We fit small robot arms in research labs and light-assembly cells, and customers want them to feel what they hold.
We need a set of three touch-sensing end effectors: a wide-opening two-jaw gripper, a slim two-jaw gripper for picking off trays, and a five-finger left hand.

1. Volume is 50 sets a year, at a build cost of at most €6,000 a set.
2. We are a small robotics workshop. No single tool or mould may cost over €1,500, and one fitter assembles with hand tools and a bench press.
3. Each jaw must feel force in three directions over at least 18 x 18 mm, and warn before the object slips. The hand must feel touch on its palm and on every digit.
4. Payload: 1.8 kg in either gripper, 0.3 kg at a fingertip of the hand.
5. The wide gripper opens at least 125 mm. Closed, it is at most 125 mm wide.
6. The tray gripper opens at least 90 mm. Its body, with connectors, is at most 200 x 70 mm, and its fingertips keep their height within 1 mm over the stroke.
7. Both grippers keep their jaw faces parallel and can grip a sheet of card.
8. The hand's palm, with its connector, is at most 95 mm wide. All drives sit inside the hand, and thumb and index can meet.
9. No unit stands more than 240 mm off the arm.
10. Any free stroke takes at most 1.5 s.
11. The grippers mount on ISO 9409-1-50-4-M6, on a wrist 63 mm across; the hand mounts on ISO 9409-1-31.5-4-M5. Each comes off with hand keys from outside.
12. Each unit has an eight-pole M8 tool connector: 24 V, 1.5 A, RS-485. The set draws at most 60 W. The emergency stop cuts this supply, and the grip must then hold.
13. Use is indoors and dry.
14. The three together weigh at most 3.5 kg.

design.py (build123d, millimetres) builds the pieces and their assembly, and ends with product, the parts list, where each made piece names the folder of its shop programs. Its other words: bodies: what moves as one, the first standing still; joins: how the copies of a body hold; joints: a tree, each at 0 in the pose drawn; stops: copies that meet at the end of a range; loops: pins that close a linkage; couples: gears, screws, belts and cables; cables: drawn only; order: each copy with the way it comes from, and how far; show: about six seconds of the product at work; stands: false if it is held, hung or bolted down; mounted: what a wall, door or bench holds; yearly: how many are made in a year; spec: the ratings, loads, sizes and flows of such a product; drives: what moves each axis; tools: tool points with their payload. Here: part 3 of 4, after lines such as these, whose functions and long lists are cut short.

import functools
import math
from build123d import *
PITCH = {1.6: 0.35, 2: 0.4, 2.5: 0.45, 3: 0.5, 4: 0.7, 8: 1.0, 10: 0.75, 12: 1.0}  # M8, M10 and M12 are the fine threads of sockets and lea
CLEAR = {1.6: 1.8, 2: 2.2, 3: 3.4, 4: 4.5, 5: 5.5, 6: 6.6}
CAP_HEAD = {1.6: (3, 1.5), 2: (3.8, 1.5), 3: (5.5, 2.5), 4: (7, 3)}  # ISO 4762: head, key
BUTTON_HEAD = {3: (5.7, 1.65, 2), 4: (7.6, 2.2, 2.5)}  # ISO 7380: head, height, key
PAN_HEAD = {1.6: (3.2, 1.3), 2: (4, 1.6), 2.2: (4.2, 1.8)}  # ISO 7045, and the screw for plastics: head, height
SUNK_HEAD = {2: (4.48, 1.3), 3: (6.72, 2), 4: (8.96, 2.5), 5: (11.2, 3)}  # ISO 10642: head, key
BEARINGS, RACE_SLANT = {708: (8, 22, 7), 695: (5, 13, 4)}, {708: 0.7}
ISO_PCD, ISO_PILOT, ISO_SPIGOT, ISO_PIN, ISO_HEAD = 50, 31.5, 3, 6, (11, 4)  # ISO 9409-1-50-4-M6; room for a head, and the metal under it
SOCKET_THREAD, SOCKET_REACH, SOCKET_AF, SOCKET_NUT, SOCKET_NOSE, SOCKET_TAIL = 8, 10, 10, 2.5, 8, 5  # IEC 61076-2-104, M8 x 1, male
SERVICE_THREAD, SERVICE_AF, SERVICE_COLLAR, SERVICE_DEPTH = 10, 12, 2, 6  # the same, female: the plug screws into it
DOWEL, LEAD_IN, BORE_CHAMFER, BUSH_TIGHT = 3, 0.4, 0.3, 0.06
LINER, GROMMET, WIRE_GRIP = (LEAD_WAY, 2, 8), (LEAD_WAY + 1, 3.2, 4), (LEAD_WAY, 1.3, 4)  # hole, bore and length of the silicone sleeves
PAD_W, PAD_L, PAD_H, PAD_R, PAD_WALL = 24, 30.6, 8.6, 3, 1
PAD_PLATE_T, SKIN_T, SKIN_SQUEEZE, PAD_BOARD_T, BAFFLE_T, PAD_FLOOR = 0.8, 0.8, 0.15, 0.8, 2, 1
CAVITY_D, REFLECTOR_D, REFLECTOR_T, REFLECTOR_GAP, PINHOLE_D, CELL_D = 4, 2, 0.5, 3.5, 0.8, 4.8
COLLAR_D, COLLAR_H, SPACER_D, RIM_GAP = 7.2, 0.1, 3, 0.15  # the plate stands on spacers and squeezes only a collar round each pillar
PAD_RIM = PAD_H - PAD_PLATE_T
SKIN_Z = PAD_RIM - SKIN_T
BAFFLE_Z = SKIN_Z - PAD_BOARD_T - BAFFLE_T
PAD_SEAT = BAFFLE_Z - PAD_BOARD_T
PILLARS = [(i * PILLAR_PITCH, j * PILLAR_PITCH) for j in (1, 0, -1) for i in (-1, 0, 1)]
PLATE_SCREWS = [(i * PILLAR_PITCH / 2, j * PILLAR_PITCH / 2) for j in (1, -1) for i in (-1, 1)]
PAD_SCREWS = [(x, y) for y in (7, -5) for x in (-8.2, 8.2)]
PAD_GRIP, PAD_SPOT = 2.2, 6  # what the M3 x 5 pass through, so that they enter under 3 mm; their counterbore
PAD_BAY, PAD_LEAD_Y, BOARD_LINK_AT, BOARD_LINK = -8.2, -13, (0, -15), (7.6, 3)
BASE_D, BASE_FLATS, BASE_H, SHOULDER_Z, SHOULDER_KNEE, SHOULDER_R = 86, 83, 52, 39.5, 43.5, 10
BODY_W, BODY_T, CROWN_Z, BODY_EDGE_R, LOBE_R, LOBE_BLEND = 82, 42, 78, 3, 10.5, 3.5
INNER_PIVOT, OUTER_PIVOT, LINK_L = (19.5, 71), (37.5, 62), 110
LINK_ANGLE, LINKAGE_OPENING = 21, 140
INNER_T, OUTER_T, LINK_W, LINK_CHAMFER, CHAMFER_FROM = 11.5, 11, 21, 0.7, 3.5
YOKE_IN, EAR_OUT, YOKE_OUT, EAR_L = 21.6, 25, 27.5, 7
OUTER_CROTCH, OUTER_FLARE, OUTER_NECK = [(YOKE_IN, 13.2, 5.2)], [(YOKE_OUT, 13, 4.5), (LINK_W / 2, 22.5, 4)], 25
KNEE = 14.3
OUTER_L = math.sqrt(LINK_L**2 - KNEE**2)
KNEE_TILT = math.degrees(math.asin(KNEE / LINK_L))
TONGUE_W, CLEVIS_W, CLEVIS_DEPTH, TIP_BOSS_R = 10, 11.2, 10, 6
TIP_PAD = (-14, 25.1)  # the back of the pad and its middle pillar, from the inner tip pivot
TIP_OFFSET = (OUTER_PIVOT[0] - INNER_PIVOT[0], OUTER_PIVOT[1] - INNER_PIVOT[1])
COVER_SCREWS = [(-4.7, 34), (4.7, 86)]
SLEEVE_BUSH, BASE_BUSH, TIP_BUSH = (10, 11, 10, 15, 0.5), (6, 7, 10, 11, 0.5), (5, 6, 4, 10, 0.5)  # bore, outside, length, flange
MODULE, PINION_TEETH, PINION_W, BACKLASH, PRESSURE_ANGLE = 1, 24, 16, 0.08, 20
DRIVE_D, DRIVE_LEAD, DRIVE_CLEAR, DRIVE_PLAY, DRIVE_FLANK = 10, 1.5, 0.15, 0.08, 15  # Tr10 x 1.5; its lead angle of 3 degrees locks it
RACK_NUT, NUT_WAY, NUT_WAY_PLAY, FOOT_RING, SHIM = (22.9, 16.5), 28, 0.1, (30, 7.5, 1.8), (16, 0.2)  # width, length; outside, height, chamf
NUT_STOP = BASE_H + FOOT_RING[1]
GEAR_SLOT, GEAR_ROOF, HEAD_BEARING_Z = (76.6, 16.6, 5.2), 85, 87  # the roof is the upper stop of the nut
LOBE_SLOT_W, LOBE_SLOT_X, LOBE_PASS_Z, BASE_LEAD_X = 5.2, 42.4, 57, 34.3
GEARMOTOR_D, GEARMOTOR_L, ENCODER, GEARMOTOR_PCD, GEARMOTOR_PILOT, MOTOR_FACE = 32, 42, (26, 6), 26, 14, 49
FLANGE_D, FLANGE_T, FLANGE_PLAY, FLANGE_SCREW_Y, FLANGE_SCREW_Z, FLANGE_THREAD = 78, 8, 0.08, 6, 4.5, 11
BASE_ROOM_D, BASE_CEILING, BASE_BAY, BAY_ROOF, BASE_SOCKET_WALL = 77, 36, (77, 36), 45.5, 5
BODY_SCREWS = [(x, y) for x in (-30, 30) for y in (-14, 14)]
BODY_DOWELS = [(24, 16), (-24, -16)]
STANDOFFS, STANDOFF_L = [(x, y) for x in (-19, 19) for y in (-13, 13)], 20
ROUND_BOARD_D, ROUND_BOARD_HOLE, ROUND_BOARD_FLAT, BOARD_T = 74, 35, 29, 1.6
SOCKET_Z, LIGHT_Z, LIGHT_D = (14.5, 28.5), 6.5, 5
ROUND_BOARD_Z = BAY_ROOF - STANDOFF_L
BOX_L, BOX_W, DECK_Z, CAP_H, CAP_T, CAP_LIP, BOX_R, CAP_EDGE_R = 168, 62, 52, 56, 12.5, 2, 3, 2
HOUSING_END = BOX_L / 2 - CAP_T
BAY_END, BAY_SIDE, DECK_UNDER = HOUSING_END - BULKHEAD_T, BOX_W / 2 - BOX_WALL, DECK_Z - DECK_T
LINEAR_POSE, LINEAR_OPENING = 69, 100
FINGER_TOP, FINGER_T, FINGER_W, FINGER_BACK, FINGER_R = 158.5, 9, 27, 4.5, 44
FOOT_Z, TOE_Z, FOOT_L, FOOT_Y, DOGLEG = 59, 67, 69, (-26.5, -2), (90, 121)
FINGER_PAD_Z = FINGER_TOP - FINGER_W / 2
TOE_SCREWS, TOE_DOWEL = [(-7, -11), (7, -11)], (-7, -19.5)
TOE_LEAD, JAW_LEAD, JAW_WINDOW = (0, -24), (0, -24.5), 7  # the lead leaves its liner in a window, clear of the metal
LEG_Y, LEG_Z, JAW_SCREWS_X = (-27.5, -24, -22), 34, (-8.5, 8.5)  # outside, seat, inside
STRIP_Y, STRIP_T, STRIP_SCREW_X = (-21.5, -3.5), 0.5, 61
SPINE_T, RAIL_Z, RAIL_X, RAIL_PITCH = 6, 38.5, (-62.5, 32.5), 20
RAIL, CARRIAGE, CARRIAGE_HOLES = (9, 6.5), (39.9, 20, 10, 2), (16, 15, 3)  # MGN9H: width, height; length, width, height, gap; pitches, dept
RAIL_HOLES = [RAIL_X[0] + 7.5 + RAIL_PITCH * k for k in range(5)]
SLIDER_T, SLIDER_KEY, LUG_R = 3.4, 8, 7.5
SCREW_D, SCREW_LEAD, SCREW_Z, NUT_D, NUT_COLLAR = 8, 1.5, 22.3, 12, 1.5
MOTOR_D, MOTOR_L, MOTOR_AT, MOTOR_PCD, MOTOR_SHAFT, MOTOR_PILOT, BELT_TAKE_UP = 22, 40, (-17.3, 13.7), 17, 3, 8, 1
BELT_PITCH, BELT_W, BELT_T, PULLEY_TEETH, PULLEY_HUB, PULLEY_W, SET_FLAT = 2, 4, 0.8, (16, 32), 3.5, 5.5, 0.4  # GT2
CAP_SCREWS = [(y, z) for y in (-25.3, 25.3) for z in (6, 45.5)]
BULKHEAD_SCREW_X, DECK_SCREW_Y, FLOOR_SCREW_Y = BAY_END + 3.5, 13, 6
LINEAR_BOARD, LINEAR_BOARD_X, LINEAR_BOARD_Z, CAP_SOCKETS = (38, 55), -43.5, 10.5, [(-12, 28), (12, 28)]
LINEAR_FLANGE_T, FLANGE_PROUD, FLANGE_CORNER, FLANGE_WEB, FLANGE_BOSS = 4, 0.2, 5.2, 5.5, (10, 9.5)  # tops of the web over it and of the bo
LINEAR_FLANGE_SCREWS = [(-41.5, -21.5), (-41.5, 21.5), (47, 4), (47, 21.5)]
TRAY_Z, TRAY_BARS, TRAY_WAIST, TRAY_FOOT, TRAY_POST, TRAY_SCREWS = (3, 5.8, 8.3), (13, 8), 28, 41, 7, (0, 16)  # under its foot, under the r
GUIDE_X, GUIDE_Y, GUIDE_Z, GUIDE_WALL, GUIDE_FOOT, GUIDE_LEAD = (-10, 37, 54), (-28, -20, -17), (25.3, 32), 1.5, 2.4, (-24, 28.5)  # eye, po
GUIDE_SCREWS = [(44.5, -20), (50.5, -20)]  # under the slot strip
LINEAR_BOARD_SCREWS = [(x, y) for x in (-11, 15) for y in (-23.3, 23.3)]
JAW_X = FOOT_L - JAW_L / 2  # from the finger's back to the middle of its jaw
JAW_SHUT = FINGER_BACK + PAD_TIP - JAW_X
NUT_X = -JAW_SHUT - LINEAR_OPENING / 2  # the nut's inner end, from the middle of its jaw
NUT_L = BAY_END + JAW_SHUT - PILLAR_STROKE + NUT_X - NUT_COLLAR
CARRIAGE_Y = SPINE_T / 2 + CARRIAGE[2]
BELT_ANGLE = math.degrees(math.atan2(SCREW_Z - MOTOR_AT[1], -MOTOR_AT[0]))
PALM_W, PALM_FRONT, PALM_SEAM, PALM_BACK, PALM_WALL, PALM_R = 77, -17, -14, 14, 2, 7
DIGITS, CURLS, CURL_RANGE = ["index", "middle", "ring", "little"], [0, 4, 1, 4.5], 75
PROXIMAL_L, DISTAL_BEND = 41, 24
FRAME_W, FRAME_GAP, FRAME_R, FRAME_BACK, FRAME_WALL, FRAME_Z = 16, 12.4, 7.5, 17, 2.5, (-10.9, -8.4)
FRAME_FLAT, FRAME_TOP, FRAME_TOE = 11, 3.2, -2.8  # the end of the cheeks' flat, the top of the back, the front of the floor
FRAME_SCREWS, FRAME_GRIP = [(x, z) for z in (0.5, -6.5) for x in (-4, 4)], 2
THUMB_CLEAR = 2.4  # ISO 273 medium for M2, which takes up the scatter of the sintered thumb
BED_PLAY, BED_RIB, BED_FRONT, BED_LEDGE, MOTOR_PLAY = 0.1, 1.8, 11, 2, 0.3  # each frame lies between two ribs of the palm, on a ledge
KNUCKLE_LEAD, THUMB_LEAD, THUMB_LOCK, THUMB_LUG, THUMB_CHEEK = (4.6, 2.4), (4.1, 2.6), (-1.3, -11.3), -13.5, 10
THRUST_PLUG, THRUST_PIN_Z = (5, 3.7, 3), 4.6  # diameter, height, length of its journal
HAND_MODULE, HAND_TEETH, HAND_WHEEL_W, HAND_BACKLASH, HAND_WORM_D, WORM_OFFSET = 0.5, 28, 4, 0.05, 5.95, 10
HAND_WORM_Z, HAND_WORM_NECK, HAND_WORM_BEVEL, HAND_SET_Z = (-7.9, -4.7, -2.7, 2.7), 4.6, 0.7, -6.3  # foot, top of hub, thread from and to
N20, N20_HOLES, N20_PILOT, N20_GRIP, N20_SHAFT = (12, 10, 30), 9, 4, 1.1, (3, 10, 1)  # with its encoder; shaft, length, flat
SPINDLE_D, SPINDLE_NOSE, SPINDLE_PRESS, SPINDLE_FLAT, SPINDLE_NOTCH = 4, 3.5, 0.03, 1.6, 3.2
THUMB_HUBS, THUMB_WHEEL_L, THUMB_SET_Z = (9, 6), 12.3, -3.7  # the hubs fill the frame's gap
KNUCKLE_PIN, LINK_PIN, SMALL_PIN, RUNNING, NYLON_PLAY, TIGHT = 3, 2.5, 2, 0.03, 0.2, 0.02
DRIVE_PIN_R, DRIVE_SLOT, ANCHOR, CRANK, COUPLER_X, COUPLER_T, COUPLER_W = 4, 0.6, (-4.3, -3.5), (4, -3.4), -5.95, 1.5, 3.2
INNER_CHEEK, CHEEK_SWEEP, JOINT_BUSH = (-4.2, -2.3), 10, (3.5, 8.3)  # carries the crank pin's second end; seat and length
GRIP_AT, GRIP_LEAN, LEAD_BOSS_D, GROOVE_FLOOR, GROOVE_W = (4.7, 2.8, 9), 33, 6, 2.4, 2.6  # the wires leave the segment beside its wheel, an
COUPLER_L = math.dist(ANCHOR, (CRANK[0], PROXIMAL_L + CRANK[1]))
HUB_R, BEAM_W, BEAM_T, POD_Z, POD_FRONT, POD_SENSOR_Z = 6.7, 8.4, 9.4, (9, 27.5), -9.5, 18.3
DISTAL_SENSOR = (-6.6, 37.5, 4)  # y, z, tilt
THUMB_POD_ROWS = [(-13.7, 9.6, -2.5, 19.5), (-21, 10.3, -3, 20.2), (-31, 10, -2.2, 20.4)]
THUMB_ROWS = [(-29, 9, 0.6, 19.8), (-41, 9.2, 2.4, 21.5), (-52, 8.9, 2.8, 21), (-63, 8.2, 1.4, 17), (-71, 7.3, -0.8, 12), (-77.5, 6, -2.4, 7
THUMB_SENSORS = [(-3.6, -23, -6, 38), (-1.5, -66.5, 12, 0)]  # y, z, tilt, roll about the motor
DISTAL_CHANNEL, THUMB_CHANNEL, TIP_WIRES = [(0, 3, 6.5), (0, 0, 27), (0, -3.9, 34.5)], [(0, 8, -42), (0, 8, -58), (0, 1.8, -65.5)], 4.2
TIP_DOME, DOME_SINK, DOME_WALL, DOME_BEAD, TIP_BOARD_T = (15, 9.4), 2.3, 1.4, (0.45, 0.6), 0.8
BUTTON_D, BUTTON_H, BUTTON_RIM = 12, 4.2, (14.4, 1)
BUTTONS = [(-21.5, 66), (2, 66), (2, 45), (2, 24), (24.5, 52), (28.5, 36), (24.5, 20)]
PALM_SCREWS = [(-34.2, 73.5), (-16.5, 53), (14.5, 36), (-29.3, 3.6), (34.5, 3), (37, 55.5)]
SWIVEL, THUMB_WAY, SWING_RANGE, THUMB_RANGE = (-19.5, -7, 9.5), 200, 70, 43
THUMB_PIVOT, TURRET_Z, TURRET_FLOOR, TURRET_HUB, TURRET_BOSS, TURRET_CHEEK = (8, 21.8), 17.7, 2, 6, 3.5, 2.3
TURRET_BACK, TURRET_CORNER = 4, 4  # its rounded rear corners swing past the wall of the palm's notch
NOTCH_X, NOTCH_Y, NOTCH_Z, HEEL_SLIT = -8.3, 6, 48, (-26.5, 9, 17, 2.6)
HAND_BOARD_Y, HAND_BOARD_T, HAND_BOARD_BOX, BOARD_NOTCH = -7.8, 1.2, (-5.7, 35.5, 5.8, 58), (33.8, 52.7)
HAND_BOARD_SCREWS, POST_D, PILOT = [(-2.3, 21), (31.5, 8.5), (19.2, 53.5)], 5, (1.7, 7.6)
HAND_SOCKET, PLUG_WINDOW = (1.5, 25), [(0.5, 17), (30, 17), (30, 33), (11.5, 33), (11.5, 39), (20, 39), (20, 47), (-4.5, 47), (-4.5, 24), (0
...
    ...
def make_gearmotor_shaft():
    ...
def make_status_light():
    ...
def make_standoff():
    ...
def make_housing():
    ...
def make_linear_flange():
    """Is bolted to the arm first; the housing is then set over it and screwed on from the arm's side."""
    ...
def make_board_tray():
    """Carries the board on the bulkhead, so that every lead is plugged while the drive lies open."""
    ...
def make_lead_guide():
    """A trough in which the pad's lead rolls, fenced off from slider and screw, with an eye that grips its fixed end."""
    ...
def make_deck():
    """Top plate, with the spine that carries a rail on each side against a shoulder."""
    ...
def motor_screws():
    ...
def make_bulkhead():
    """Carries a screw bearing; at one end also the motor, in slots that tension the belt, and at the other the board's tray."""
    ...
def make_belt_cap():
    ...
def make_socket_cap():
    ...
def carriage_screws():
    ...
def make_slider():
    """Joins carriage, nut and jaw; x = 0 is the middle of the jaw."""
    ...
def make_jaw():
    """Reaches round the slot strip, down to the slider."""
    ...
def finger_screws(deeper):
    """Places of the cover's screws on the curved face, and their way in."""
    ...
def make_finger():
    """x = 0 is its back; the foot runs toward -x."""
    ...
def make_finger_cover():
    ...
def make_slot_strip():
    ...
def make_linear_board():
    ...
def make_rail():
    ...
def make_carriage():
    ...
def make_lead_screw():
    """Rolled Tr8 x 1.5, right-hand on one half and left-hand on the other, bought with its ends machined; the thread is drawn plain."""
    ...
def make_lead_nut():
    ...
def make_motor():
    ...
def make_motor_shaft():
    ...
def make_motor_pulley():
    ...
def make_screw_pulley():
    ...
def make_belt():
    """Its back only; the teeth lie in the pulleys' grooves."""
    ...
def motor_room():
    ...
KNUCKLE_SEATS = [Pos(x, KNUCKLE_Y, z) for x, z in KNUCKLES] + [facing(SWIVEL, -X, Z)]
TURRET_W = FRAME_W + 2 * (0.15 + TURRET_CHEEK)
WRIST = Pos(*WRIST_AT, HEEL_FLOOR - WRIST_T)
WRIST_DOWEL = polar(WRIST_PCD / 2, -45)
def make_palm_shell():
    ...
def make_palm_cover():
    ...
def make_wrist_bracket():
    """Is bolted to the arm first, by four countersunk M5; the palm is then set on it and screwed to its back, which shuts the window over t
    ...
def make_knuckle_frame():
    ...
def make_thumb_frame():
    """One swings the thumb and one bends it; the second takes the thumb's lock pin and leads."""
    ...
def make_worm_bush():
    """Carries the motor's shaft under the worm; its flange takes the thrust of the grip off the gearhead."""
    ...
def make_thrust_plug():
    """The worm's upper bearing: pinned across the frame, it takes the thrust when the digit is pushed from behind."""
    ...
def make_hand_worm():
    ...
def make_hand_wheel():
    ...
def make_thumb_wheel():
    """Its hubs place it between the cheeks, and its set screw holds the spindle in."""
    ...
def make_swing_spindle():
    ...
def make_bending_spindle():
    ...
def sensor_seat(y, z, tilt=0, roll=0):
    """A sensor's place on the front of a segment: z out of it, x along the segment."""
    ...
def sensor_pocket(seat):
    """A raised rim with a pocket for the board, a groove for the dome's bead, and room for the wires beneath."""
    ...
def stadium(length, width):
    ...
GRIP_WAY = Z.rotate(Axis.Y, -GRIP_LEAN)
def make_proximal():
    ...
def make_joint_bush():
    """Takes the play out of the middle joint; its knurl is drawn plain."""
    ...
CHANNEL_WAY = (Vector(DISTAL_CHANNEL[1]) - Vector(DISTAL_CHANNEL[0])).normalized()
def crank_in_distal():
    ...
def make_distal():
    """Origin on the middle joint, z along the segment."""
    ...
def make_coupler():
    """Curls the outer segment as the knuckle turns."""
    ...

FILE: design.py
def make_thumb():
    """Slides over the gearmotor of its own knuckle frame, whose coordinates it shares."""
    with BuildPart() as thumb:
        lofted(THUMB_ROWS)
        lofted(THUMB_POD_ROWS)
        with BuildSketch(at_y(FRAME_BACK)):
            Panel(0.3 - FRAME_W / 2, FRAME_W / 2 - 0.3, THUMB_LUG - 4, FRAME_TOP + 0.3, 2)
        extrude(amount=PALM_WALL, dir=Y)
        with BuildSketch(Plane.XY.offset(FRAME_Z[0] - NYLON_PLAY)):  # collar round the gearhead
            Panel(0.3 - FRAME_W / 2, FRAME_W / 2 - 0.3, WORM_OFFSET - N20[1] / 2, FRAME_BACK)
        extrude(amount=THUMB_LUG - FRAME_Z[0] - 1)
        for x in (FRAME_W / 2 + 0.15, -THUMB_CHEEK):  # cheeks for the lock pin; with the back's screws it carries the grip
            with BuildSketch(Plane.YZ.offset(x)):
                with Locations(THUMB_LOCK):
                    Circle(SMALL_PIN / 2 + 1.6)
                Panel(3, 10, THUMB_LUG - 6, THUMB_LUG - 1)
                make_hull()
            extrude(amount=THUMB_CHEEK - FRAME_W / 2 - 0.15)
        drilled([(-THUMB_CHEEK, *THUMB_LOCK)], X, SMALL_PIN - TIGHT, 2 * THUMB_CHEEK)
        for sensor in THUMB_SENSORS:
            sensor_pocket(sensor_seat(*sensor))
        extrude(Plane.XY.offset(FRAME_Z[0]) * motor_room(), -N20[2] - 2.5, mode=CUT)
        with BuildSketch(Plane.XY.offset(FRAME_Z[0])):  # the leads pass the gearbox here
            Panel(-N20[0] / 2 - MOTOR_PLAY, N20[0] / 2 + MOTOR_PLAY, THUMB_LEAD[1] - 1.5, WORM_OFFSET, 0.6)
        extrude(amount=-17.5, mode=CUT)
        channel([sensor_seat(*THUMB_SENSORS[0]).position, (4, 4, THUMB_SENSORS[0][1])], 2.4)
        channel(THUMB_CHANNEL, 2.4)
        screws = [(x, FRAME_BACK + PALM_WALL, z) for x, z in FRAME_SCREWS]
        countersunk(screws, -Y, 2, PALM_WALL)
        drilled(screws, -Y, THUMB_CLEAR, PALM_WALL)
    return thumb.part


def make_turret():
    """The fork that swings the thumb: z on its spindle, x toward the thumb."""
    outside, inside, (u, v) = TURRET_W / 2, TURRET_W / 2 - TURRET_CHEEK, THUMB_PIVOT
    with BuildPart() as turret:
        with BuildSketch(Plane.XZ):
            Outline((-TURRET_BACK, 0), (u + 2, 0), (u + 5.5, 9, 6), (u + 5.5, v), (u - 5.5, v), (u - 5.5, 13, 6), (-TURRET_BACK, TURRET_HUB))
            with Locations(THUMB_PIVOT):
                Circle(5.5)
        extrude(amount=outside, both=True)
        with BuildSketch():
            Outline((-TURRET_BACK, -outside, TURRET_CORNER), (3 * u, -outside), (3 * u, outside), (-TURRET_BACK, outside, TURRET_CORNER))
        extrude(amount=2 * v, mode=KEEP)
        with BuildSketch(Plane.XY.offset(TURRET_HUB)):
            Panel(-2 * u, 3 * u, -inside, inside)
        extrude(amount=2 * v, mode=CUT)
        with BuildSketch(Plane.XY.offset(TURRET_FLOOR)):  # the back of the thumb's frame opens against the boss that this leaves
            Panel(0, 3 * u, -inside, inside)
            Circle(TURRET_BOSS, mode=CUT)
            offset(amount=-3.1)
            offset(amount=3.1)
        extrude(amount=2 * v, mode=CUT)
        drilled([(0, 0, 0)], Z, SPINDLE_D, TURRET_HUB)
        drilled([(u, 0, v)], Y, SPINDLE_D, outside)
        drilled([(u, 0, v)], -Y, SPINDLE_NOSE, outside)
    return turret.part


def capsule(length, width, rise):
    """A dome on a stadium, standing on z = 0, with upright sides to rise."""
    with BuildPart() as dome:
        with BuildSketch(Plane.XY.offset(rise)):
            SlotOverall(length, width)
            split(bisect_by=Plane.XZ)
        revolve(axis=Axis((0, 0, rise), X))
        split(bisect_by=Plane.XY.offset(rise), keep=Keep.TOP)
        extrude(stadium(length, width), rise)
    return dome.part


TIP_REFLECTOR_Z, BUTTON_REFLECTOR_Z = TIP_DOME[1] / 2 + 0.8 - DOME_WALL - 0.2, 4.5


def make_tip_dome():
    length, width = TIP_DOME
    with BuildPart() as dome:
        add(capsule(length, width, 0.8))
        extrude(stadium(length + 2 * DOME_BEAD[0], width + 2 * DOME_BEAD[0]), DOME_BEAD[1])
        add(capsule(length - 2 * DOME_WALL, width - 2 * DOME_WALL, 0.8), mode=CUT)
        drilled([(0, 0, 0)], Z, REFLECTOR_D, TIP_REFLECTOR_Z + REFLECTOR_T)
    return dome.part


def make_palm_button():
    top, r = PALM_SEAM - PALM_FRONT + BUTTON_H, BUTTON_D / 2
    with BuildPart() as button:
        turned((r - 1.8, 0), (BUTTON_RIM[0] / 2, 0), (BUTTON_RIM[0] / 2, BUTTON_RIM[1]), (r, BUTTON_RIM[1]), (r, top, 5.2), (0, top), (0, BUTTON_REFLECTOR_Z + REFLECTOR_T),
               (REFLECTOR_D / 2, BUTTON_REFLECTOR_Z + REFLECTOR_T), (REFLECTOR_D / 2, BUTTON_REFLECTOR_Z), (r - 2.2, BUTTON_REFLECTOR_Z, 2))
    return button.part


def make_tip_board():
    with BuildPart() as board:
        extrude(stadium(TIP_DOME[0] - 0.3, TIP_DOME[1] - 0.3), TIP_BOARD_T)
    return board.part


def make_palm_board():
    """Seen from the front: x across the palm, y up it."""
    left, right = BUTTONS[0][0] - 8, PALM_W / 2 - PALM_WALL - 0.4
    with BuildPart() as board:
        with BuildSketch():
            Outline((-6.4, 12, 2), (right, 12, 2), (right, BOARD_NOTCH[1]), (*BOARD_NOTCH, 1), (BOARD_NOTCH[0], 60, 2), (17, 60, 2), (17, 74, 2), (left, 74, 2), (left, NOTCH_Z + 1.7, 2), (-6.4, NOTCH_Z + 1.7, 1))
        extrude(amount=BOARD_T)
        drilled([(x, z, 0) for x, z in PALM_SCREWS[1:3]], Z, 2.5, BOARD_T)
    return board.part

def make_hand_board():
    with BuildPart() as board:
        with BuildSketch():
            (left, right, low, high), (x, z) = HAND_BOARD_BOX, BOARD_NOTCH
            Outline((left, low, 2), (right, low, 2), (right, z), (x, z, 1), (x, high, 2), (left, high, 2))
        extrude(amount=HAND_BOARD_T)
        drilled([(x, z, 0) for x, z in HAND_BOARD_SCREWS], Z, 2.5, HAND_BOARD_T)
        drilled([(*PALM_SCREWS[2], 0)], Z, POST_D + 0.8, HAND_BOARD_T)
    return board.part


def make_micro_motor():
    with BuildPart() as motor:
        with BuildSketch():
            RectangleRounded(*N20[:2], 0.5)
        extrude(amount=-9)
        with BuildSketch():
            Circle(N20[0] / 2)
            Rectangle(*N20[:2], mode=KEEP)
        extrude(amount=-N20[2])
        posts([(0, 0, 0)], Z, N20_PILOT - 0.03, 0.7)
        drilled([(0, 0, 0.7)], -Z, N20_SHAFT[0] + 0.06, 8)
        drilled([(side * N20_HOLES / 2, 0, 0) for side in BOTH], -Z, 1.6, 2.6)
    return motor.part


def make_micro_shaft():
    d, length, flat = N20_SHAFT
    with BuildPart() as shaft:
        posts([(0, 0, -7.2)], Z, d - 0.01, length + 7.2)
        with Locations((flat + d / 2, 0, 2)):
            Box(d, d, length, align=UPRIGHT, mode=CUT)
    return shaft.part


# ---- Bought: screws, pins, bushes, bearings and sockets
def key_socket(top, across, depth):
    with BuildSketch(Plane.XY.offset(top)) as key:
        RegularPolygon(across / 2, 6, major_radius=False)
    extrude(key.sketch, -depth, mode=CUT)


def shank(size, length):
    return [(0, -length), (0.38 * size, -length), (size / 2, 0.12 * size - length)]


@functools.cache
def make_screw(standard, size, length):
    r = size / 2
    with BuildPart() as screw:
        if standard == "ISO4762":
            head, key = CAP_HEAD[size]
            turned(*shank(size, length), (r, 0), (head / 2, 0), (head / 2, size, size / 10), (0, size))
            key_socket(size, key, 0.55 * size)
        elif standard == "ISO7380":
            head, height, key = BUTTON_HEAD[size]
            turned(*shank(size, length), (r, 0), (head / 2, 0), (head / 2, 0.7 * height, 0.8 * height), (0.23 * head, height), (0, height))
            key_socket(height, key, 0.6 * height)
        elif standard == "ISO10642":
            head, key = SUNK_HEAD[size]
            turned(*shank(size, length), (r, r - head / 2), (head / 2, 0), (0, 0))
            key_socket(0, key, 0.44 * size)
        elif standard == "ISO4026":
            turned(*shank(size, length), (r, 0), (0, 0))
            key_socket(0, 0.45 * size, 0.39 * size)
        else:
            head, height = PAN_HEAD[size]
            tip = [(0, -length), (0.2, -length), (r, 0.8 * size - length)] if standard == "TAPPING" else shank(size, length)
            turned(*tip, (r, 0), (head / 2, 0), (head / 2, height, 0.55 * height), (0, height))
            with Locations((0, 0, height)):
                for turn in (0, 90):
                    Box(0.5 * head, 0.12 * head, height, rotation=(0, 0, turn), mode=CUT)
    return screw.part


@functools.cache
def make_dowel(d, length):
    with BuildPart() as dowel:
        turned((0, 0), (0.4 * d, 0), (d / 2, d / 10), (d / 2, length - d / 10), (0.4 * d, length), (0, length))
    return dowel.part


def make_bush(bore, outside, length, flange=0, flange_t=0):
    with BuildPart() as bush:
        posts([(0, 0, 0)], -Z, outside + BUSH_TIGHT, length)
        if flange:
            posts([(0, 0, 0)], -Z, flange, flange_t)
        drilled([(0, 0, 0)], -Z, bore + RUNNING, length)
    return bush.part


def tube(outside, bore, length):
    with BuildPart() as part:
        turned((bore / 2, 0), (outside / 2, 0), (outside / 2, length), (bore / 2, length))
    return part.part


def make_pad_spacer():
    return tube(SPACER_D, CLEAR[1.6], SKIN_T)


def make_shim():
    return tube(BEARINGS[708][1] - 0.1, *SHIM)


def make_soft_sleeve(hole, bore, length):
    return tube(hole + 0.2, bore, length)


def make_insert():
    with BuildPart() as insert:
        turned((1.5, 0), (INSERT[0] / 2, 0), (INSERT[0] / 2, -INSERT[1]), (1.5, -INSERT[1]))
    return insert.part


def race_profile(number, start, end, play=0):
    """Where the two rings of a bearing meet. The inner ring of an angular-contact bearing bears toward +z."""
    bore, outside, width = BEARINGS[number]
    race, slant = bore / 2 + 0.16 * (outside - bore) + play, RACE_SLANT.get(number)
    return [(race + slant, start), (race + slant, width / 2 - slant), (race, width / 2 + slant), (race, end)] if slant else [(race, start), (race, end)]


def make_inner_ring(number):
    bore, _, width = BEARINGS[number]
    with BuildPart() as ring:
        turned((bore / 2, 0), *race_profile(number, 0, width), (bore / 2, width))
    return ring.part


def make_outer_ring(number):
    bore, outside, width = BEARINGS[number]
    seal = outside / 2 - 0.16 * (outside - bore)
    with BuildPart() as ring:
        turned((seal, 0.3), (seal, 0), (outside / 2, 0), (outside / 2, width), (seal, width), (seal, width - 0.3), *race_profile(number, 0.3, width - 0.3, RUNNING)[::-1])
    return ring.part


def socket_body(size, across, collar):
    """z = 0 is the wall that its hexagon bears on."""
    with BuildSketch() as hexagon:
        RegularPolygon(across / 2, 6, major_radius=False)
    extrude(hexagon.sketch, collar)
    posts([(0, 0, 0)], -Z, size, SOCKET_TAIL)
    posts([(0, 0, 0)], -Z, 6.6, SOCKET_REACH)


def make_socket_nut():
    with BuildPart() as nut:
        with BuildSketch():
            RegularPolygon(SOCKET_AF / 2, 6, major_radius=False)
            Circle(SOCKET_THREAD / 2, mode=CUT)
        extrude(amount=SOCKET_NUT)
    return nut.part


def make_tool_socket():
    """Eight pins; the cable's nut runs 5.5 along its nose."""
    with BuildPart() as part:
        socket_body(SOCKET_THREAD, SOCKET_AF, SOCKET_NUT)
        posts([(0, 0, 0)], Z, SOCKET_THREAD, SOCKET_NOSE)
        drilled([(0, 0, SOCKET_NOSE)], -Z, 6.2, 7)
        posts([(*polar(1.9, 45 * k), SOCKET_NOSE - 7) for k in range(8)], Z, 0.7, 6)
    return part.part


def make_service_socket():
    """Four contacts inside a thread M8 x 1."""
    with BuildPart() as part:
        socket_body(SERVICE_THREAD, SERVICE_AF, SERVICE_COLLAR)
        drilled([(0, 0, SERVICE_COLLAR)], -Z, SOCKET_THREAD, SERVICE_DEPTH)
        posts([(0, 0, SERVICE_COLLAR - SERVICE_DEPTH)], Z, 5.2, SERVICE_DEPTH - 0.5)
        drilled([(x, y, SERVICE_COLLAR) for x, y in circle_of(3.2)], -Z, 1, 5)
    return part.part


# ---- Places of all copies, each with the body that carries it
def spot(place, x=0, y=0, z=0):
    return [round(v, 4) for v in (place * Pos(x, y, z)).position]


def way(place, direction):
    return [round(v, 6) for v in (place * Pos(direction)).position - place.position]


def on(body, place, points, direction):
    return [(body, place * facing(p, direction)) for p in points]


def each(carriers, *local):
    return [(body, place * at) for body, place in carriers for at in local or [Pos()]]


def ends(half, x=0, z=0):
    """Both ends of a pin along y, facing outward."""
    return [facing((x, side * half, z), side * Y) for side in BOTH]


def crank_pin(curl):
    """Where the coupling link holds the outer segment at that curl of the knuckle, and the middle joint."""
    joint, crank = Vector(0, PROXIMAL_L).rotate(Axis.Z, curl), Vector(CRANK).length
    back = Vector(ANCHOR) - joint
    angle = math.degrees(math.acos((back.length**2 + crank**2 - COUPLER_L**2) / (2 * back.length * crank)))
    return joint + back.normalized().rotate(Axis.Z, angle) * crank, joint


def distal_place(curl):
    pin, joint = crank_pin(curl)
    turn = math.degrees(math.atan2(pin.Y - joint.Y, pin.X - joint.X) - math.atan2(CRANK[1], CRANK[0]))
    return Pos(0, joint.X, joint.Y) * Rot(DISTAL_BEND + turn, 0, 0)


def coupler_place(curl):
    along = crank_pin(curl)[0] - Vector(ANCHOR)
    return facing((COUPLER_X, *ANCHOR), X, (0, along.X, along.Y))


FIXED, HANDS = "frame", ("right", "left")
SIDES = [LINKAGE, LINKAGE * Rot(0, 0, 180)]
CHEEKS = [(FIXED, side) for side in SIDES]
INNER = [(f"{h} inner link", s * Pos(INNER_PIVOT[0], 0, INNER_PIVOT[1]) * Rot(0, LINK_ANGLE, 0)) for h, s in zip(HANDS, SIDES)]
OUTER = [(f"{h} outer link", s * Pos(OUTER_PIVOT[0], 0, OUTER_PIVOT[1]) * Rot(0, LINK_ANGLE - KNEE_TILT, 0)) for h, s in zip(HANDS, SIDES)]
TIPS = [(f"{h} fingertip", link * Pos(0, 0, LINK_L) * Rot(0, -LINK_ANGLE, 0)) for h, (_, link) in zip(HANDS, INNER)]
RACK = [("rack nut", LINKAGE * Pos(0, 0, NUT_STOP + nut_lift(LINK_ANGLE)))]
DRIVE = [("drive screw", LINKAGE * Pos(0, 0, NUT_STOP) * Rot(0, 0, 180 - 360 * nut_lift(LINK_ANGLE) / DRIVE_LEAD))]
ACROSS = facing((0, 0, 0), Y, X)

LANES = [(FIXED, LINEAR), (FIXED, LINEAR * Rot(0, 0, 180))]
JAWS = [(f"{h} jaw", lane * Pos(JAW_SHUT + LINEAR_POSE / 2, 0, 0)) for h, (_, lane) in zip(HANDS, LANES)]
FINGERS = each(JAWS, Pos(JAW_X, 0, 0))
LINEAR_SEAT = LINEAR * Pos(0, 0, -FLANGE_PROUD)
ON_SPINE = facing((0, -SPINE_T / 2, RAIL_Z), -Y, X)
SCREW_LINE = facing((0, 0, SCREW_Z), X, Y)
MOTOR_LINE = LINEAR * facing((0, *MOTOR_AT), X, (0, *polar(1, BELT_ANGLE)))
PULLEYS = [("motor", MOTOR_LINE * Pos(0, 0, HOUSING_END + 0.5)), ("lead screw", LINEAR * SCREW_LINE * Pos(0, 0, HOUSING_END + 0.5))]

PADS = each(TIPS, facing((TIP_PAD[0], 0, TIP_PAD[1]), -X, -Y)) + each(FINGERS, facing((-FINGER_BACK, 0, FINGER_PAD_Z), -X, -Y))

TURRET = HAND * Pos(*SWIVEL[:2], TURRET_Z) * Rot(0, 0, THUMB_WAY)
THUMB = TURRET * facing((THUMB_PIVOT[0], 0, THUMB_PIVOT[1]), -X, Y)
HAND_AXES, AXIS_CURLS = DIGITS + ["thumb swing", "thumb"], CURLS + [0, 0]
FRAMES = [(FIXED, HAND * seat) for seat in KNUCKLE_SEATS] + [("thumb", THUMB)]
WHEELS = [(body, frame * Rot(curl, 0, 0)) for body, (_, frame), curl in zip([f"{d} proximal" for d in DIGITS] + ["turret", "turret"], FRAMES, AXIS_CURLS)]
HAND_WORMS = [(f"{axis} worm", frame * Pos(0, WORM_OFFSET, 0) * Rot(0, 0, 270 - HAND_TEETH * curl)) for axis, (_, frame), curl in zip(HAND_AXES, FRAMES, AXIS_CURLS)]
PROXIMALS = WHEELS[:4]
DISTALS = [(f"{d} distal", frame * distal_place(curl)) for d, (_, frame), curl in zip(DIGITS, FRAMES, CURLS)]
COUPLERS = [(f"{d} coupler", frame * coupler_place(curl)) for d, (_, frame), curl in zip(DIGITS, FRAMES, CURLS)]
TIP_SENSORS = each(PROXIMALS, sensor_seat(POD_FRONT, POD_SENSOR_Z)) + each(DISTALS, sensor_seat(*DISTAL_SENSOR)) + each(FRAMES[5:], *[sensor_seat(*s) for s in THUMB_SENSORS])
TIP_DOMES = each(TIP_SENSORS, Pos(0, 0, TIP_BOARD_T - DOME_SINK))
PALM_BUTTONS = on(FIXED, HAND, [(x, PALM_SEAM, z) for x, z in BUTTONS], -Y)
PIN_END, ON_PIN = -FRAME_W / 2 - 0.3, facing((0, 0, 0), X, Y)

COPIES = {
    "Pad casing": PADS,
    "Photodiode board": each(PADS, Pos(0, 0, PAD_SEAT)),
    "Board link": each(PADS, Pos(*BOARD_LINK_AT, BAFFLE_Z)),
    "Baffle": each(PADS, Pos(0, 0, BAFFLE_Z)),
    "Pinhole board": each(PADS, Pos(0, 0, SKIN_Z - PAD_BOARD_T)),
    "Pillar skin": each(PADS, Pos(0, 0, SKIN_Z)),
    "Reflector": each(PADS, *[Pos(x, y, SKIN_Z + REFLECTOR_GAP) for x, y in PILLARS]) + each(TIP_DOMES, Pos(0, 0, TIP_REFLECTOR_Z)) + each(PALM_BUTTONS, Pos(0, 0, BUTTON_REFLECTOR_Z)),
    "Pad spacer": each(PADS, *[Pos(x, y, SKIN_Z) for x, y in PLATE_SCREWS]),
    "Pad plate": each(PADS, Pos(0, 0, PAD_RIM)),
    "Pad plate screw": each(PADS, *[Pos(x, y, PAD_H) for x, y in PLATE_SCREWS]),
    "Pad screw": each(PADS, *[facing((x, y, -PAD_GRIP), -Z) for x, y in PAD_SCREWS]),

    "Round base": CHEEKS[:1],
    "Flange": CHEEKS[:1],
    "Flange screw": [copy for side in BOTH for copy in on(FIXED, LINKAGE, flange_screws(side), side * X)],
    "Flange pin": [(FIXED, unit * Pos(0, ISO_PCD / 2, -ISO_SPIGOT)) for unit in (LINKAGE, LINEAR_SEAT)],
    "Upper body": CHEEKS[:1],
    "Body screw": on(FIXED, LINKAGE, [(x, y, BAY_ROOF) for x, y in BODY_SCREWS], -Z),
    "Dowel": on(FIXED, LINKAGE, [(x, y, BASE_H - 5) for x, y in BODY_DOWELS], Z) + each(JAWS, Pos(*TOE_DOWEL, FOOT_Z - 5)) + each(CHEEKS[:1], Pos(*FLANGE_DOWEL, FLANGE_T - 5)),
    "Gearmotor": each(CHEEKS[:1], Pos(0, 0, MOTOR_FACE)),
    "Gearmotor shaft": each(DRIVE, Pos(0, 0, MOTOR_FACE - NUT_STOP)),
    "Gearmotor screw": on(FIXED, LINKAGE, [(x, y, BASE_H) for x, y in circle_of(GEARMOTOR_PCD, 0)], Z),
    "Drive screw": DRIVE,
    "Rack nut": RACK,
    "Bearing shim": each(CHEEKS[:1], Pos(0, 0, HEAD_BEARING_Z + BEARINGS[708][2])),
    "Thrust bearing outer ring": each(CHEEKS[:1], Pos(0, 0, HEAD_BEARING_Z)),
    "Thrust bearing inner ring": each(DRIVE, Pos(0, 0, HEAD_BEARING_Z - NUT_STOP)),
    "Foot ring": each(CHEEKS[:1], Pos(0, 0, BASE_H)),
    "Foot bearing outer ring": each(CHEEKS[:1], facing((0, 0, BASE_H + BEARINGS[708][2]), -Z)),
    "Foot bearing inner ring": each(DRIVE, facing((0, 0, BASE_H + BEARINGS[708][2] - NUT_STOP), -Z)),
    "Pinion": each(INNER, ACROSS * Rot(0, 0, -180 / PINION_TEETH)),
    "Sleeve": each(INNER, *[facing((0, side * PINION_W / 2, 0), side * Y, X) for side in BOTH]),
    "Sleeve bush": each(CHEEKS, *ends(BODY_T / 2 + SLEEVE_BUSH[4], *INNER_PIVOT)),
    "Base bush": each(CHEEKS, *ends(BODY_T / 2 + BASE_BUSH[4], *OUTER_PIVOT)),
    "Inner link": INNER,
    "Drive shaft": each(INNER, ACROSS),
    "Outer link": OUTER,
    "Base pin": each(OUTER, ACROSS),
    "Yoke screw": each(INNER + OUTER, *ends(EAR_OUT)),
    "Link cover": OUTER,
    "Cover screw": each(OUTER, *[facing((KNEE + OUTER_T / 2, y, z), X) for y, z in COVER_SCREWS]) + each(FINGERS, *[facing(p, -finger_screws(0)[1]) for p in finger_screws(0)[0]]),
    "Fingertip carrier": TIPS,
    "Tip bush": each(TIPS, *ends(TONGUE_W / 2 + TIP_BUSH[4]), *ends(TONGUE_W / 2 + TIP_BUSH[4], *TIP_OFFSET)),
    "Tip pin": each(INNER, Pos(0, 0, LINK_L) * ACROSS) + each(OUTER, Pos(KNEE, 0, OUTER_L) * ACROSS),
    "Tip screw": each(INNER, *ends(LINK_W / 2, 0, LINK_L)) + each(OUTER, *ends(LINK_W / 2, KNEE, OUTER_L)),
    "Lead liner": each(OUTER, facing((X + Z).normalized() * (OUTER_CROTCH[0][1] - 0.3), X + Z)) + each(TIPS, facing((TIP_PAD[0], 0, TIP_PAD[1] + PAD_LEAD_Y), X)) + each(JAWS, facing((*TOE_LEAD, FOOT_Z), Z)) + each(JAWS, facing((*JAW_LEAD, FOOT_Z), -Z))
    + each(LANES, facing((GUIDE_X[0], *GUIDE_LEAD), X)),
    "Grommet": on(FIXED, LINKAGE, [(side * BASE_LEAD_X, 0, BASE_H + 0.3) for side in BOTH], -Z) + each(FRAMES[5:], facing((*THUMB_LEAD, FRAME_Z[1] + 0.3), -Z)),
    "Standoff": on(FIXED, LINKAGE, [(x, y, BAY_ROOF) for x, y in STANDOFFS], -Z),
    "Round board": each(CHEEKS[:1], facing((0, 0, ROUND_BOARD_Z), -Z, X)),
    "Board screw": on(FIXED, LINKAGE, [(x, y, ROUND_BOARD_Z - BOARD_T) for x, y in STANDOFFS], -Z) + on(FIXED, LINEAR, [(LINEAR_BOARD_X + x, y, LINEAR_BOARD_Z + BOARD_T) for x, y in LINEAR_BOARD_SCREWS], Z),
    "Status light": on(FIXED, LINKAGE, [(0, -BASE_D / 2, LIGHT_Z)], -Y),
    "Tool socket": on(FIXED, LINKAGE, [(-BASE_FLATS / 2, 0, SOCKET_Z[0])], -X) + on(FIXED, LANES[1][1], [(BOX_L / 2, *CAP_SOCKETS[0])], X) + on(FIXED, HAND, [(PALM_W / 2, *HAND_SOCKET)], X),
    "Service socket": on(FIXED, LINKAGE, [(-BASE_FLATS / 2, 0, SOCKET_Z[1])], -X) + on(FIXED, LANES[1][1], [(BOX_L / 2, *CAP_SOCKETS[1])], X),

    "Housing": LANES[:1],
    "Linear flange": [(FIXED, LINEAR_SEAT)],
    "Linear flange screw": on(FIXED, LINEAR_SEAT, [(x, y, 0) for x, y in LINEAR_FLANGE_SCREWS], -Z),
    "Deck": LANES[:1],
    "Bulkhead": LANES,
    "Frame screw": each(LANES, *[Pos(BULKHEAD_SCREW_X, side * DECK_SCREW_Y, DECK_Z) for side in BOTH]) + each(LANES, *[facing((BULKHEAD_SCREW_X, side * FLOOR_SCREW_Y, 0), -Z) for side in BOTH]),
    "Belt cap": LANES[:1],
    "Socket cap": LANES[1:],
    "Cap screw": each(LANES, *[facing((BOX_L / 2 - 3.5, y, z), X) for y, z in CAP_SCREWS]),
    "Rail": each(LANES, ON_SPINE),
    "Rail screw": each(LANES, *[ON_SPINE * Pos(x, 0, RAIL[1] - 3.5) for x in RAIL_HOLES]),
    "Carriage": each(JAWS, ON_SPINE),
    "Slider": JAWS,
    "Slider screw": each(JAWS, *[facing((x, -CARRIAGE_Y - SLIDER_T, z), -Y) for x, z in carriage_screws()]),
    "Lead screw": [("lead screw", LINEAR * SCREW_LINE)],
    "Right-hand nut": each(JAWS[:1], facing((NUT_X, 0, SCREW_Z), -X)),
    "Left-hand nut": each(JAWS[1:], facing((NUT_X, 0, SCREW_Z), -X)),
    "Screw bearing outer ring": each(LANES, SCREW_LINE * Pos(0, 0, BAY_END)),
    "Screw bearing inner ring": [("lead screw", lane * SCREW_LINE * Pos(0, 0, BAY_END)) for _, lane in LANES],
    "Motor": [(FIXED, MOTOR_LINE * Pos(0, 0, BAY_END))],
    "Motor shaft": [("motor", MOTOR_LINE * Pos(0, 0, BAY_END))],
    "Motor screw": on(FIXED, LINEAR, [(BAY_END + 3, y, z) for y, z in motor_screws()], X),
    "Motor pulley": PULLEYS[:1],
    "Screw pulley": PULLEYS[1:],
    "Pulley set screw": [(body, place * facing((0, bore / 2 - SET_FLAT + 3, PULLEY_HUB / 2), Y)) for (body, place), bore in zip(PULLEYS, (MOTOR_SHAFT, BEARINGS[695][0]))],
    "Belt": [(FIXED, PULLEYS[0][1] * Pos(0, 0, PULLEY_HUB + (PULLEY_W - BELT_W) / 2))],
    "Jaw": JAWS,
    "Jaw screw": each(JAWS, *[facing((x, LEG_Y[0], RAIL_Z), -Y) for x in JAW_SCREWS_X]),
    "Slot strip": each(LANES, Pos(0, sum(STRIP_Y) / 2, DECK_Z)),
    "Strip screw": each(LANES, *[Pos(side * STRIP_SCREW_X, sum(STRIP_Y) / 2, DECK_Z + STRIP_T) for side in BOTH]),
    "Finger": FINGERS,
    "Toe screw": each(JAWS, *[Pos(x, y, TOE_Z) for x, y in TOE_SCREWS]),
    "Finger cover": FINGERS,
    "Lead guide": LANES,
    "Guide screw": each(LANES, *[facing((x, y, DECK_UNDER - GUIDE_FOOT), -Z) for x, y in GUIDE_SCREWS]),
    "Board tray": LANES[:1],
    "Tray screw": each(LANES[1:], *[facing((HOUSING_END, y, TRAY_Z[1]), X) for y in TRAY_SCREWS]),
    "Linear board": each(LANES[:1], Pos(LINEAR_BOARD_X, 0, LINEAR_BOARD_Z)),

    "Palm shell": [(FIXED, HAND)],
    "Palm cover": [(FIXED, HAND)],
    "Palm screw": on(FIXED, HAND, [(x, PALM_FRONT + PAN_HEAD[2.2][1], z) for x, z in PALM_SCREWS] + [(x, HAND_BOARD_Y - HAND_BOARD_T, z) for x, z in HAND_BOARD_SCREWS], -Y),
    "Socket nut": [(FIXED, HAND * facing((PALM_W / 2 - PALM_WALL, *HAND_SOCKET), -X, Y))],
    "Bracket insert": on(FIXED, HAND, [(x, PALM_BACK, z) for x, z in BRACKET_SCREWS], Y),
    "Wrist bracket": [(FIXED, HAND * WRIST)],
    "Wrist pin": [(FIXED, HAND * WRIST * Pos(*WRIST_DOWEL, -WRIST_SPIGOT))],
    "Bracket screw": on(FIXED, HAND, [(x, PALM_BACK + BRACKET_T, z) for x, z in BRACKET_SCREWS], Y),
    "Hand board": [(FIXED, HAND * facing((0, HAND_BOARD_Y, 0), -Y, X))],
    "Palm board": [(FIXED, HAND * facing((0, PALM_SEAM + BOARD_T, 0), -Y, X))],
    "Palm button": PALM_BUTTONS,
    "Knuckle frame": FRAMES[:4],
    "Thumb frame": FRAMES[4:],
    "Knuckle screw": each(FRAMES[:5], *[facing((x, FRAME_BACK + FRAME_GRIP, z), Y) for x, z in FRAME_SCREWS]),
    "Micro gearmotor": each(FRAMES, Pos(0, WORM_OFFSET, FRAME_Z[0])),
    "Micro gearmotor shaft": each(HAND_WORMS, Pos(0, 0, FRAME_Z[0])),
    "Micro gearmotor screw": each(FRAMES, *[Pos(side * N20_HOLES / 2, WORM_OFFSET, FRAME_Z[0] + N20_GRIP) for side in BOTH]),
    "Worm bush": each(FRAMES, Pos(0, WORM_OFFSET, HAND_WORM_Z[0])),
    "Hand worm": HAND_WORMS,
    "Worm set screw": each(HAND_WORMS, facing((N20_SHAFT[2] + 2, 0, HAND_SET_Z), X)),
    "Thrust plug": each(FRAMES, Pos(0, WORM_OFFSET, 0)),
    "Thrust pin": each(FRAMES, facing((-FRAME_W / 2, WORM_OFFSET, THRUST_PIN_Z), X)),
    "Hand worm wheel": each(PROXIMALS, ON_PIN),
    "Thumb worm wheel": each(WHEELS[4:], ON_PIN),
    "Wheel set screw": each(WHEELS[4:], ON_PIN * facing((-SPINDLE_FLAT - 3, 0, THUMB_SET_Z), -X)),
    "Knuckle pin": each(PROXIMALS, facing((-FRAME_W / 2, 0, 0), X)),
    "Drive pin": each(PROXIMALS, facing((0.1 - BEAM_W / 2, 0, DRIVE_PIN_R), X)),
    "Proximal finger segment": PROXIMALS,
    "Joint bush": each(PROXIMALS, facing((INNER_CHEEK[1] + 0.1, 0, PROXIMAL_L), X)),
    "Distal finger segment": DISTALS,
    "Middle pin": each(DISTALS, facing((-FRAME_W / 2, 0, 0), X)),
    "Coupling link": COUPLERS,
    "Link pin": each(FRAMES[:4], facing((PIN_END, *ANCHOR), X)),
    "Crank pin": each(DISTALS, facing((PIN_END, *crank_in_distal()), X)),
    "Wire grip": each(PROXIMALS, facing(GRIP_AT, GRIP_WAY)) + each(DISTALS, facing(Vector(DISTAL_CHANNEL[0]) + CHANNEL_WAY * 2, CHANNEL_WAY)) + each(FRAMES[:4], facing((*KNUCKLE_LEAD, FRAME_Z[1] + 0.3), -Z)),
    "Thumb turret": [("turret", TURRET)],
    "Swing spindle": each(WHEELS[4:5], ON_PIN),
    "Bending spindle": each(WHEELS[5:], ON_PIN),
    "Thumb": FRAMES[5:],
    "Thumb screw": each(FRAMES[5:], *[facing((x, FRAME_BACK + PALM_WALL, z), Y) for x, z in FRAME_SCREWS]),
    "Lock pin": each(FRAMES[5:], facing((-THUMB_CHEEK, *THUMB_LOCK), X)),
    "Tip board": each(TIP_SENSORS, Pos(0, 0, -DOME_SINK)),
    "Tip dome": TIP_DOMES,
}


def placed(piece, name):
    return [place * piece for _, place in COPIES[name]]


if __name__ == "__main__":
    assembly = Compound(children=[
        *placed(make_round_base(), "Round base"),  # Round base
        *placed(make_flange(), "Flange"),  # Flange
        *placed(make_screw("ISO10642", 3, 10), "Flange screw"),  # Flange screw
        *placed(make_dowel(ISO_PIN, 10), "Flange pin"),  # Flange pin
        *placed(make_upper_body(), "Upper body"),  # Upper body
        *placed(make_screw("ISO4762", 4, 14), "Body screw"),  # Body screw
        *placed(make_dowel(DOWEL, 10), "Dowel"),  # Dowel
        *placed(make_gearmotor(), "Gearmotor"),  # Gearmotor
        *placed(make_gearmotor_shaft(), "Gearmotor shaft"),  # Gearmotor shaft
        *placed(make_screw("ISO10642", 3, 8), "Gearmotor screw"),  # Gearmotor screw
        *placed(make_drive_screw(), "Drive screw"),  # Drive screw
        *placed(make_rack_nut(), "Rack nut"),  # Rack nut
        *placed(make_shim(), "Bearing shim"),  # Bearing shim
        *placed(make_foot_ring(), "Foot ring"),  # Foot ring
        *placed(make_outer_ring(708), "Thrust bearing outer ring"),  # Thrust bearing outer ring
        *placed(make_inner_ring(708), "Thrust bearing inner ring"),  # Thrust bearing inner ring
        *placed(make_outer_ring(708), "Foot bearing outer ring"),  # Foot bearing outer ring
        *placed(make_inner_ring(708), "Foot bearing inner ring"),  # Foot bearing inner ring
        *placed(make_pinion(), "Pinion"),  # Pinion

        *placed(make_sleeve(), "Sleeve"),  # Sleeve
        *placed(make_bush(*SLEEVE_BUSH), "Sleeve bush"),  # Sleeve bush
        *placed(make_bush(*BASE_BUSH), "Base bush"),  # Base bush
        *placed(make_inner_link(), "Inner link"),  # Inner link
        *placed(make_drive_shaft(), "Drive shaft"),  # Drive shaft
        *placed(make_outer_link(), "Outer link"),  # Outer link
        *placed(make_base_pin(), "Base pin"),  # Base pin
        *placed(make_screw("ISO7380", 4, 8), "Yoke screw"),  # Yoke screw
        *placed(make_link_cover(), "Link cover"),  # Link cover
        *placed(make_screw("ISO10642", 2, 6), "Cover screw"),  # Cover screw
        *placed(make_tip_carrier(), "Fingertip carrier"),  # Fingertip carrier
        *placed(make_bush(*TIP_BUSH), "Tip bush"),  # Tip bush
        *placed(make_tip_pin(), "Tip pin"),  # Tip pin
        *placed(make_screw("ISO7380", 3, 6), "Tip screw"),  # Tip screw
        *placed(make_soft_sleeve(*LINER), "Lead liner"),  # Lead liner
        *placed(make_soft_sleeve(*GROMMET), "Grommet"),  # Grommet
        *placed(make_standoff(), "Standoff"),  # Standoff
        *placed(make_round_board(), "Round board"),  # Round board
        *placed(make_screw("ISO7380", 3, 6), "Board screw"),  # Board screw
        *placed(make_status_light(), "Status light"),  # Status light
        *placed(make_tool_socket(), "Tool socket"),  # Tool socket
        *placed(make_service_socket(), "Service socket"),  # Service socket
        *placed(make_pad_casing(), "Pad casing"),  # Pad casing
        *placed(make_photodiode_board(), "Photodiode board"),  # Photodiode board
        *placed(make_board_link(), "Board link"),  # Board link
        *placed(make_baffle(), "Baffle"),  # Baffle
        *placed(make_pinhole_board(), "Pinhole board"),  # Pinhole board
        *placed(make_pillar_skin(), "Pillar skin"),  # Pillar skin
        *placed(make_reflector(), "Reflector"),  # Reflector
        *placed(make_pad_spacer(), "Pad spacer"),  # Pad spacer
        *placed(make_pad_plate(), "Pad plate"),  # Pad plate
        *placed(make_screw("ISO7045", 1.6, 8), "Pad plate screw"),  # Pad plate screw
        *placed(make_screw("ISO7380", 3, 5), "Pad screw"),  # Pad screw
        *placed(make_housing(), "Housing"),  # Housing
        *placed(make_linear_flange(), "Linear flange"),  # Linear flange
        *placed(make_screw("ISO10642", 4, 10), "Linear flange screw"),  # Linear flange screw
        *placed(make_deck(), "Deck"),  # Deck
        *placed(make_bulkhead(), "Bulkhead"),  # Bulkhead
        *placed(make_screw("ISO10642", 3, 8), "Frame screw"),  # Frame screw
        *placed(make_belt_cap(), "Belt cap"),  # Belt cap
        *placed(make_socket_cap(), "Socket cap"),  # Socket cap
        *placed(make_screw("ISO4762", 3, 16), "Cap screw"),  # Cap screw
        *placed(make_rail(), "Rail"),  # Rail
        *placed(make_screw("ISO4762", 3, 8), "Rail screw"),  # Rail screw
        *placed(make_carriage(), "Carriage"),  # Carriage
        *placed(make_slider(), "Slider"),  # Slider
        *placed(make_screw("ISO4762", 3, 6), "Slider screw"),  # Slider screw
        *placed(make_lead_screw(), "Lead screw"),  # Lead screw
        *placed(make_lead_nut(), "Right-hand nut"),  # Right-hand nut
        *placed(make_lead_nut(), "Left-hand nut"),  # Left-hand nut
        *placed(make_outer_ring(695), "Screw bearing outer ring"),  # Screw bearing outer ring
        *placed(make_inner_ring(695), "Screw bearing inner ring"),  # Screw bearing inner ring
        *placed(make_motor(), "Motor"),  # Motor
        *placed(make_motor_shaft(), "Motor shaft"),  # Motor shaft
        *placed(make_screw("ISO4762", 2, 6), "Motor screw"),  # Motor screw
        *placed(make_motor_pulley(), "Motor pulley"),  # Motor pulley
        *placed(make_screw_pulley(), "Screw pulley"),  # Screw pulley
        *placed(make_screw("ISO4026", 2, 3), "Pulley set screw"),  # Pulley set screw
        *placed(make_belt(), "Belt"),  # Belt
        *placed(make_jaw(), "Jaw"),  # Jaw
        *placed(make_screw("ISO10642", 3, 10), "Jaw screw"),  # Jaw screw
        *placed(make_slot_strip(), "Slot strip"),  # Slot strip
        *placed(make_screw("ISO7045", 2, 3), "Strip screw"),  # Strip screw
        *placed(make_finger(), "Finger"),  # Finger
        *placed(make_screw("ISO7380", 3, 12), "Toe screw"),  # Toe screw
        *placed(make_finger_cover(), "Finger cover"),  # Finger cover
        *placed(make_lead_guide(), "Lead guide"),  # Lead guide
        *placed(make_screw("ISO4762", 2, 5), "Guide screw"),  # Guide screw
        *placed(make_board_tray(), "Board tray"),  # Board tray
        *placed(make_screw("ISO4762", 3, 14), "Tray screw"),  # Tray screw
        *placed(make_linear_board(), "Linear board"),  # Linear board
        *placed(make_palm_shell(), "Palm shell"),  # Palm shell
        *placed(make_palm_cover(), "Palm cover"),  # Palm cover
        *placed(make_screw("TAPPING", 2.2, 8), "Palm screw"),  # Palm screw
        *placed(make_socket_nut(), "Socket nut"),  # Socket nut
        *placed(make_insert(), "Bracket insert"),  # Bracket insert
        *placed(make_wrist_bracket(), "Wrist bracket"),  # Wrist bracket
        *placed(make_dowel(WRIST_PIN, 10), "Wrist pin"),  # Wrist pin
        *placed(make_screw("ISO10642", 3, 8), "Bracket screw"),  # Bracket screw
        *placed(make_hand_board(), "Hand board"),  # Hand board
        *placed(make_palm_board(), "Palm board"),  # Palm board
        *placed(make_palm_button(), "Palm button"),  # Palm button
        *placed(make_knuckle_frame(), "Knuckle frame"),  # Knuckle frame
        *placed(make_thumb_frame(), "Thumb frame"),  # Thumb frame
        *placed(make_screw("ISO4762", 2, 5), "Knuckle screw"),  # Knuckle screw
        *placed(make_micro_motor(), "Micro gearmotor"),  # Micro gearmotor
        *placed(make_micro_shaft(), "Micro gearmotor shaft"),  # Micro gearmotor shaft
        *placed(make_screw("ISO4762", 1.6, 3), "Micro gearmotor screw"),  # Micro gearmotor screw
        *placed(make_worm_bush(), "Worm bush"),  # Worm bush
        *placed(make_hand_worm(), "Hand worm"),  # Hand worm
        *placed(make_screw("ISO4026", 2, 2), "Worm set screw"),  # Worm set screw
        *placed(make_thrust_plug(), "Thrust plug"),  # Thrust plug
        *placed(make_dowel(SMALL_PIN, FRAME_W), "Thrust pin"),  # Thrust pin
        *placed(make_hand_wheel(), "Hand worm wheel"),  # Hand worm wheel
        *placed(make_thumb_wheel(), "Thumb worm wheel"),  # Thumb worm wheel
        *placed(make_screw("ISO4026", 3, 3), "Wheel set screw"),  # Wheel set screw
        *placed(make_dowel(KNUCKLE_PIN, 16), "Knuckle pin"),  # Knuckle pin
        *placed(make_dowel(SMALL_PIN, 8), "Drive pin"),  # Drive pin
        *placed(make_proximal(), "Proximal finger segment"),  # Proximal finger segment
        *placed(make_joint_bush(), "Joint bush"),  # Joint bush
        *placed(make_distal(), "Distal finger segment"),  # Distal finger segment
        *placed(make_dowel(SMALL_PIN, 16), "Middle pin"),  # Middle pin
        *placed(make_coupler(), "Coupling link"),  # Coupling link
        *placed(make_dowel(LINK_PIN, 4), "Link pin"),  # Link pin
        *placed(make_dowel(LINK_PIN, 6), "Crank pin"),  # Crank pin
        *placed(make_soft_sleeve(*WIRE_GRIP), "Wire grip"),  # Wire grip
        *placed(make_turret(), "Thumb turret"),  # Thumb turret
        *placed(make_swing_spindle(), "Swing spindle"),  # Swing spindle
        *placed(make_bending_spindle(), "Bending spindle"),  # Bending spindle
        *placed(make_thumb(), "Thumb"),  # Thumb
        *placed(make_screw("ISO10642", 2, 5), "Thumb screw"),  # Thumb screw
        *placed(make_dowel(SMALL_PIN, 2 * THUMB_CHEEK), "Lock pin"),  # Lock pin
        *placed(make_tip_board(), "Tip board"),  # Tip board
        *placed(make_tip_dome(), "Tip dome"),  # Tip dome
    ])


# ---- The product
def all_of(*names):
    return [f"{name}-{k + 1}" for name in names for k in range(len(COPIES[name]))]


def nth(name, k, count=1):
    """The k-th set of so many copies, counted from 0."""
    return all_of(name)[k * count:(k + 1) * count]


def made(folder, material, finish):
    return {"folder": folder, "material": material, "finish": finish}


def bought(name, finish, material, grams, *threads):
    return {"bought": name, "finish": finish, "material": material, "grams": grams, **({"threads": list(threads)} if threads else {})}


def black(standard):
    return {"bought": standard, "finish": "blackened steel"}


def thread(male, d, start, end, pitch=None):
    return {"male": male, "d": d, "pitch": pitch or PITCH[d], "from": list(start), "to": list(end)}


AL, AL_HARD, STAINLESS = "aluminium 6061-T6", "aluminium 7075-T6", "stainless steel 303"
ANODISED, MATT, NYLON, PINK, GREEN = "#1c1c20 anodised aluminium", "#2b2b30 anodised aluminium", "#222224 plastic", "#e9b5dc plastic", "green"
WHEEL_BRONZE = "#c9972f bronze"
GEARMOTOR = "brushless geared motor 32 mm, 24 V 20 W, planetary 20:1, 0.65 N m, Hall sensors and encoder, tang shaft"
MOTOR = "brushless motor 22 x 40, 24 V 20 W, 38 mN m, Hall sensors and encoder"
MICRO_MOTOR = "N20 geared motor 6 V 1 W, 100:1, 310 rpm, with magnetic encoder and suppression capacitor"
LEAD_SCREW = "lead screw Tr8x1.5, right- and left-hand, with two bronze nuts"
NUT_NOSE = thread(True, NUT_D, (0, 0, NUT_COLLAR), (0, 0, NUT_COLLAR + NUT_L - 0.2))
THRUST_BEARING = "angular contact ball bearing 708A, 8 x 22 x 7, 30 degrees"

PIECES = {
    "Round base": made("round_base", AL, MATT),
    "Flange": made("flange", AL, ANODISED),
    "Upper body": made("upper_body", AL, MATT),
    "Drive screw": made("drive_screw", "alloy steel 42CrMo4", "blackened steel"),
    "Rack nut": made("rack_nut", "phosphor bronze", "bronze"),
    "Foot ring": made("foot_ring", AL_HARD, "aluminium"),
    "Pinion": made("pinion", "alloy steel 42CrMo4", "blackened steel"),
    "Sleeve": made("sleeve", STAINLESS, "stainless steel"),
    "Inner link": made("inner_link", AL_HARD, ANODISED),
    "Drive shaft": made("drive_shaft", "stainless steel 420", "stainless steel"),
    "Outer link": made("outer_link", AL_HARD, ANODISED),
    "Base pin": made("base_pin", STAINLESS, "stainless steel"),
    "Link cover": made("link_cover", "PA12", NYLON),
    "Fingertip carrier": made("tip_carrier", AL_HARD, ANODISED),
    "Tip pin": made("tip_pin", STAINLESS, "stainless steel"),
    "Round board": made("round_board", "FR4", GREEN),
    "Pad casing": made("pad_casing", AL, ANODISED),
    "Photodiode board": made("photodiode_board", "FR4", "black"),
    "Baffle": made("baffle", "PA12", NYLON),
    "Pinhole board": made("pinhole_board", "FR4", "black"),
    "Pillar skin": made("pillar_skin", "silicone", PINK),
    "Reflector": made("reflector", "silicone", "white plastic"),
    "Pad plate": made("pad_plate", "aluminium 5052-H32", ANODISED),
    "Housing": made("housing", AL, MATT),
    "Linear flange": made("linear_flange", AL_HARD, ANODISED),
    "Deck": made("deck", AL, ANODISED),
    "Bulkhead": made("bulkhead", AL, "aluminium"),
    "Belt cap": made("belt_cap", AL, ANODISED),
    "Socket cap": made("socket_cap", AL, ANODISED),
    "Slider": made("slider", AL_HARD, "aluminium"),
    "Jaw": made("jaw", AL_HARD, ANODISED),
    "Slot strip": made("slot_strip", "stainless steel 304", "stainless steel"),
    "Finger": made("finger", AL, ANODISED),
    "Finger cover": made("finger_cover", "PA12", NYLON),
    "Lead guide": made("lead_guide", "PA12", NYLON),
    "Board tray": made("board_tray", AL, "aluminium"),
    "Linear board": made("linear_board", "FR4", GREEN),
    "Palm shell": made("palm_shell", "PA12", NYLON),
    "Palm cover": made("palm_cover", "PA12", NYLON),
    "Hand board": made("hand_board", "FR4", GREEN),
    "Palm board": made("palm_board", "FR4", "black"),
    "Palm button": made("palm_button", "silicone", PINK),
    "Wrist bracket": made("wrist_bracket", AL_HARD, ANODISED),
    "Knuckle frame": made("knuckle_frame", AL_HARD, ANODISED),
    "Thumb frame": made("thumb_frame", AL_HARD, ANODISED),
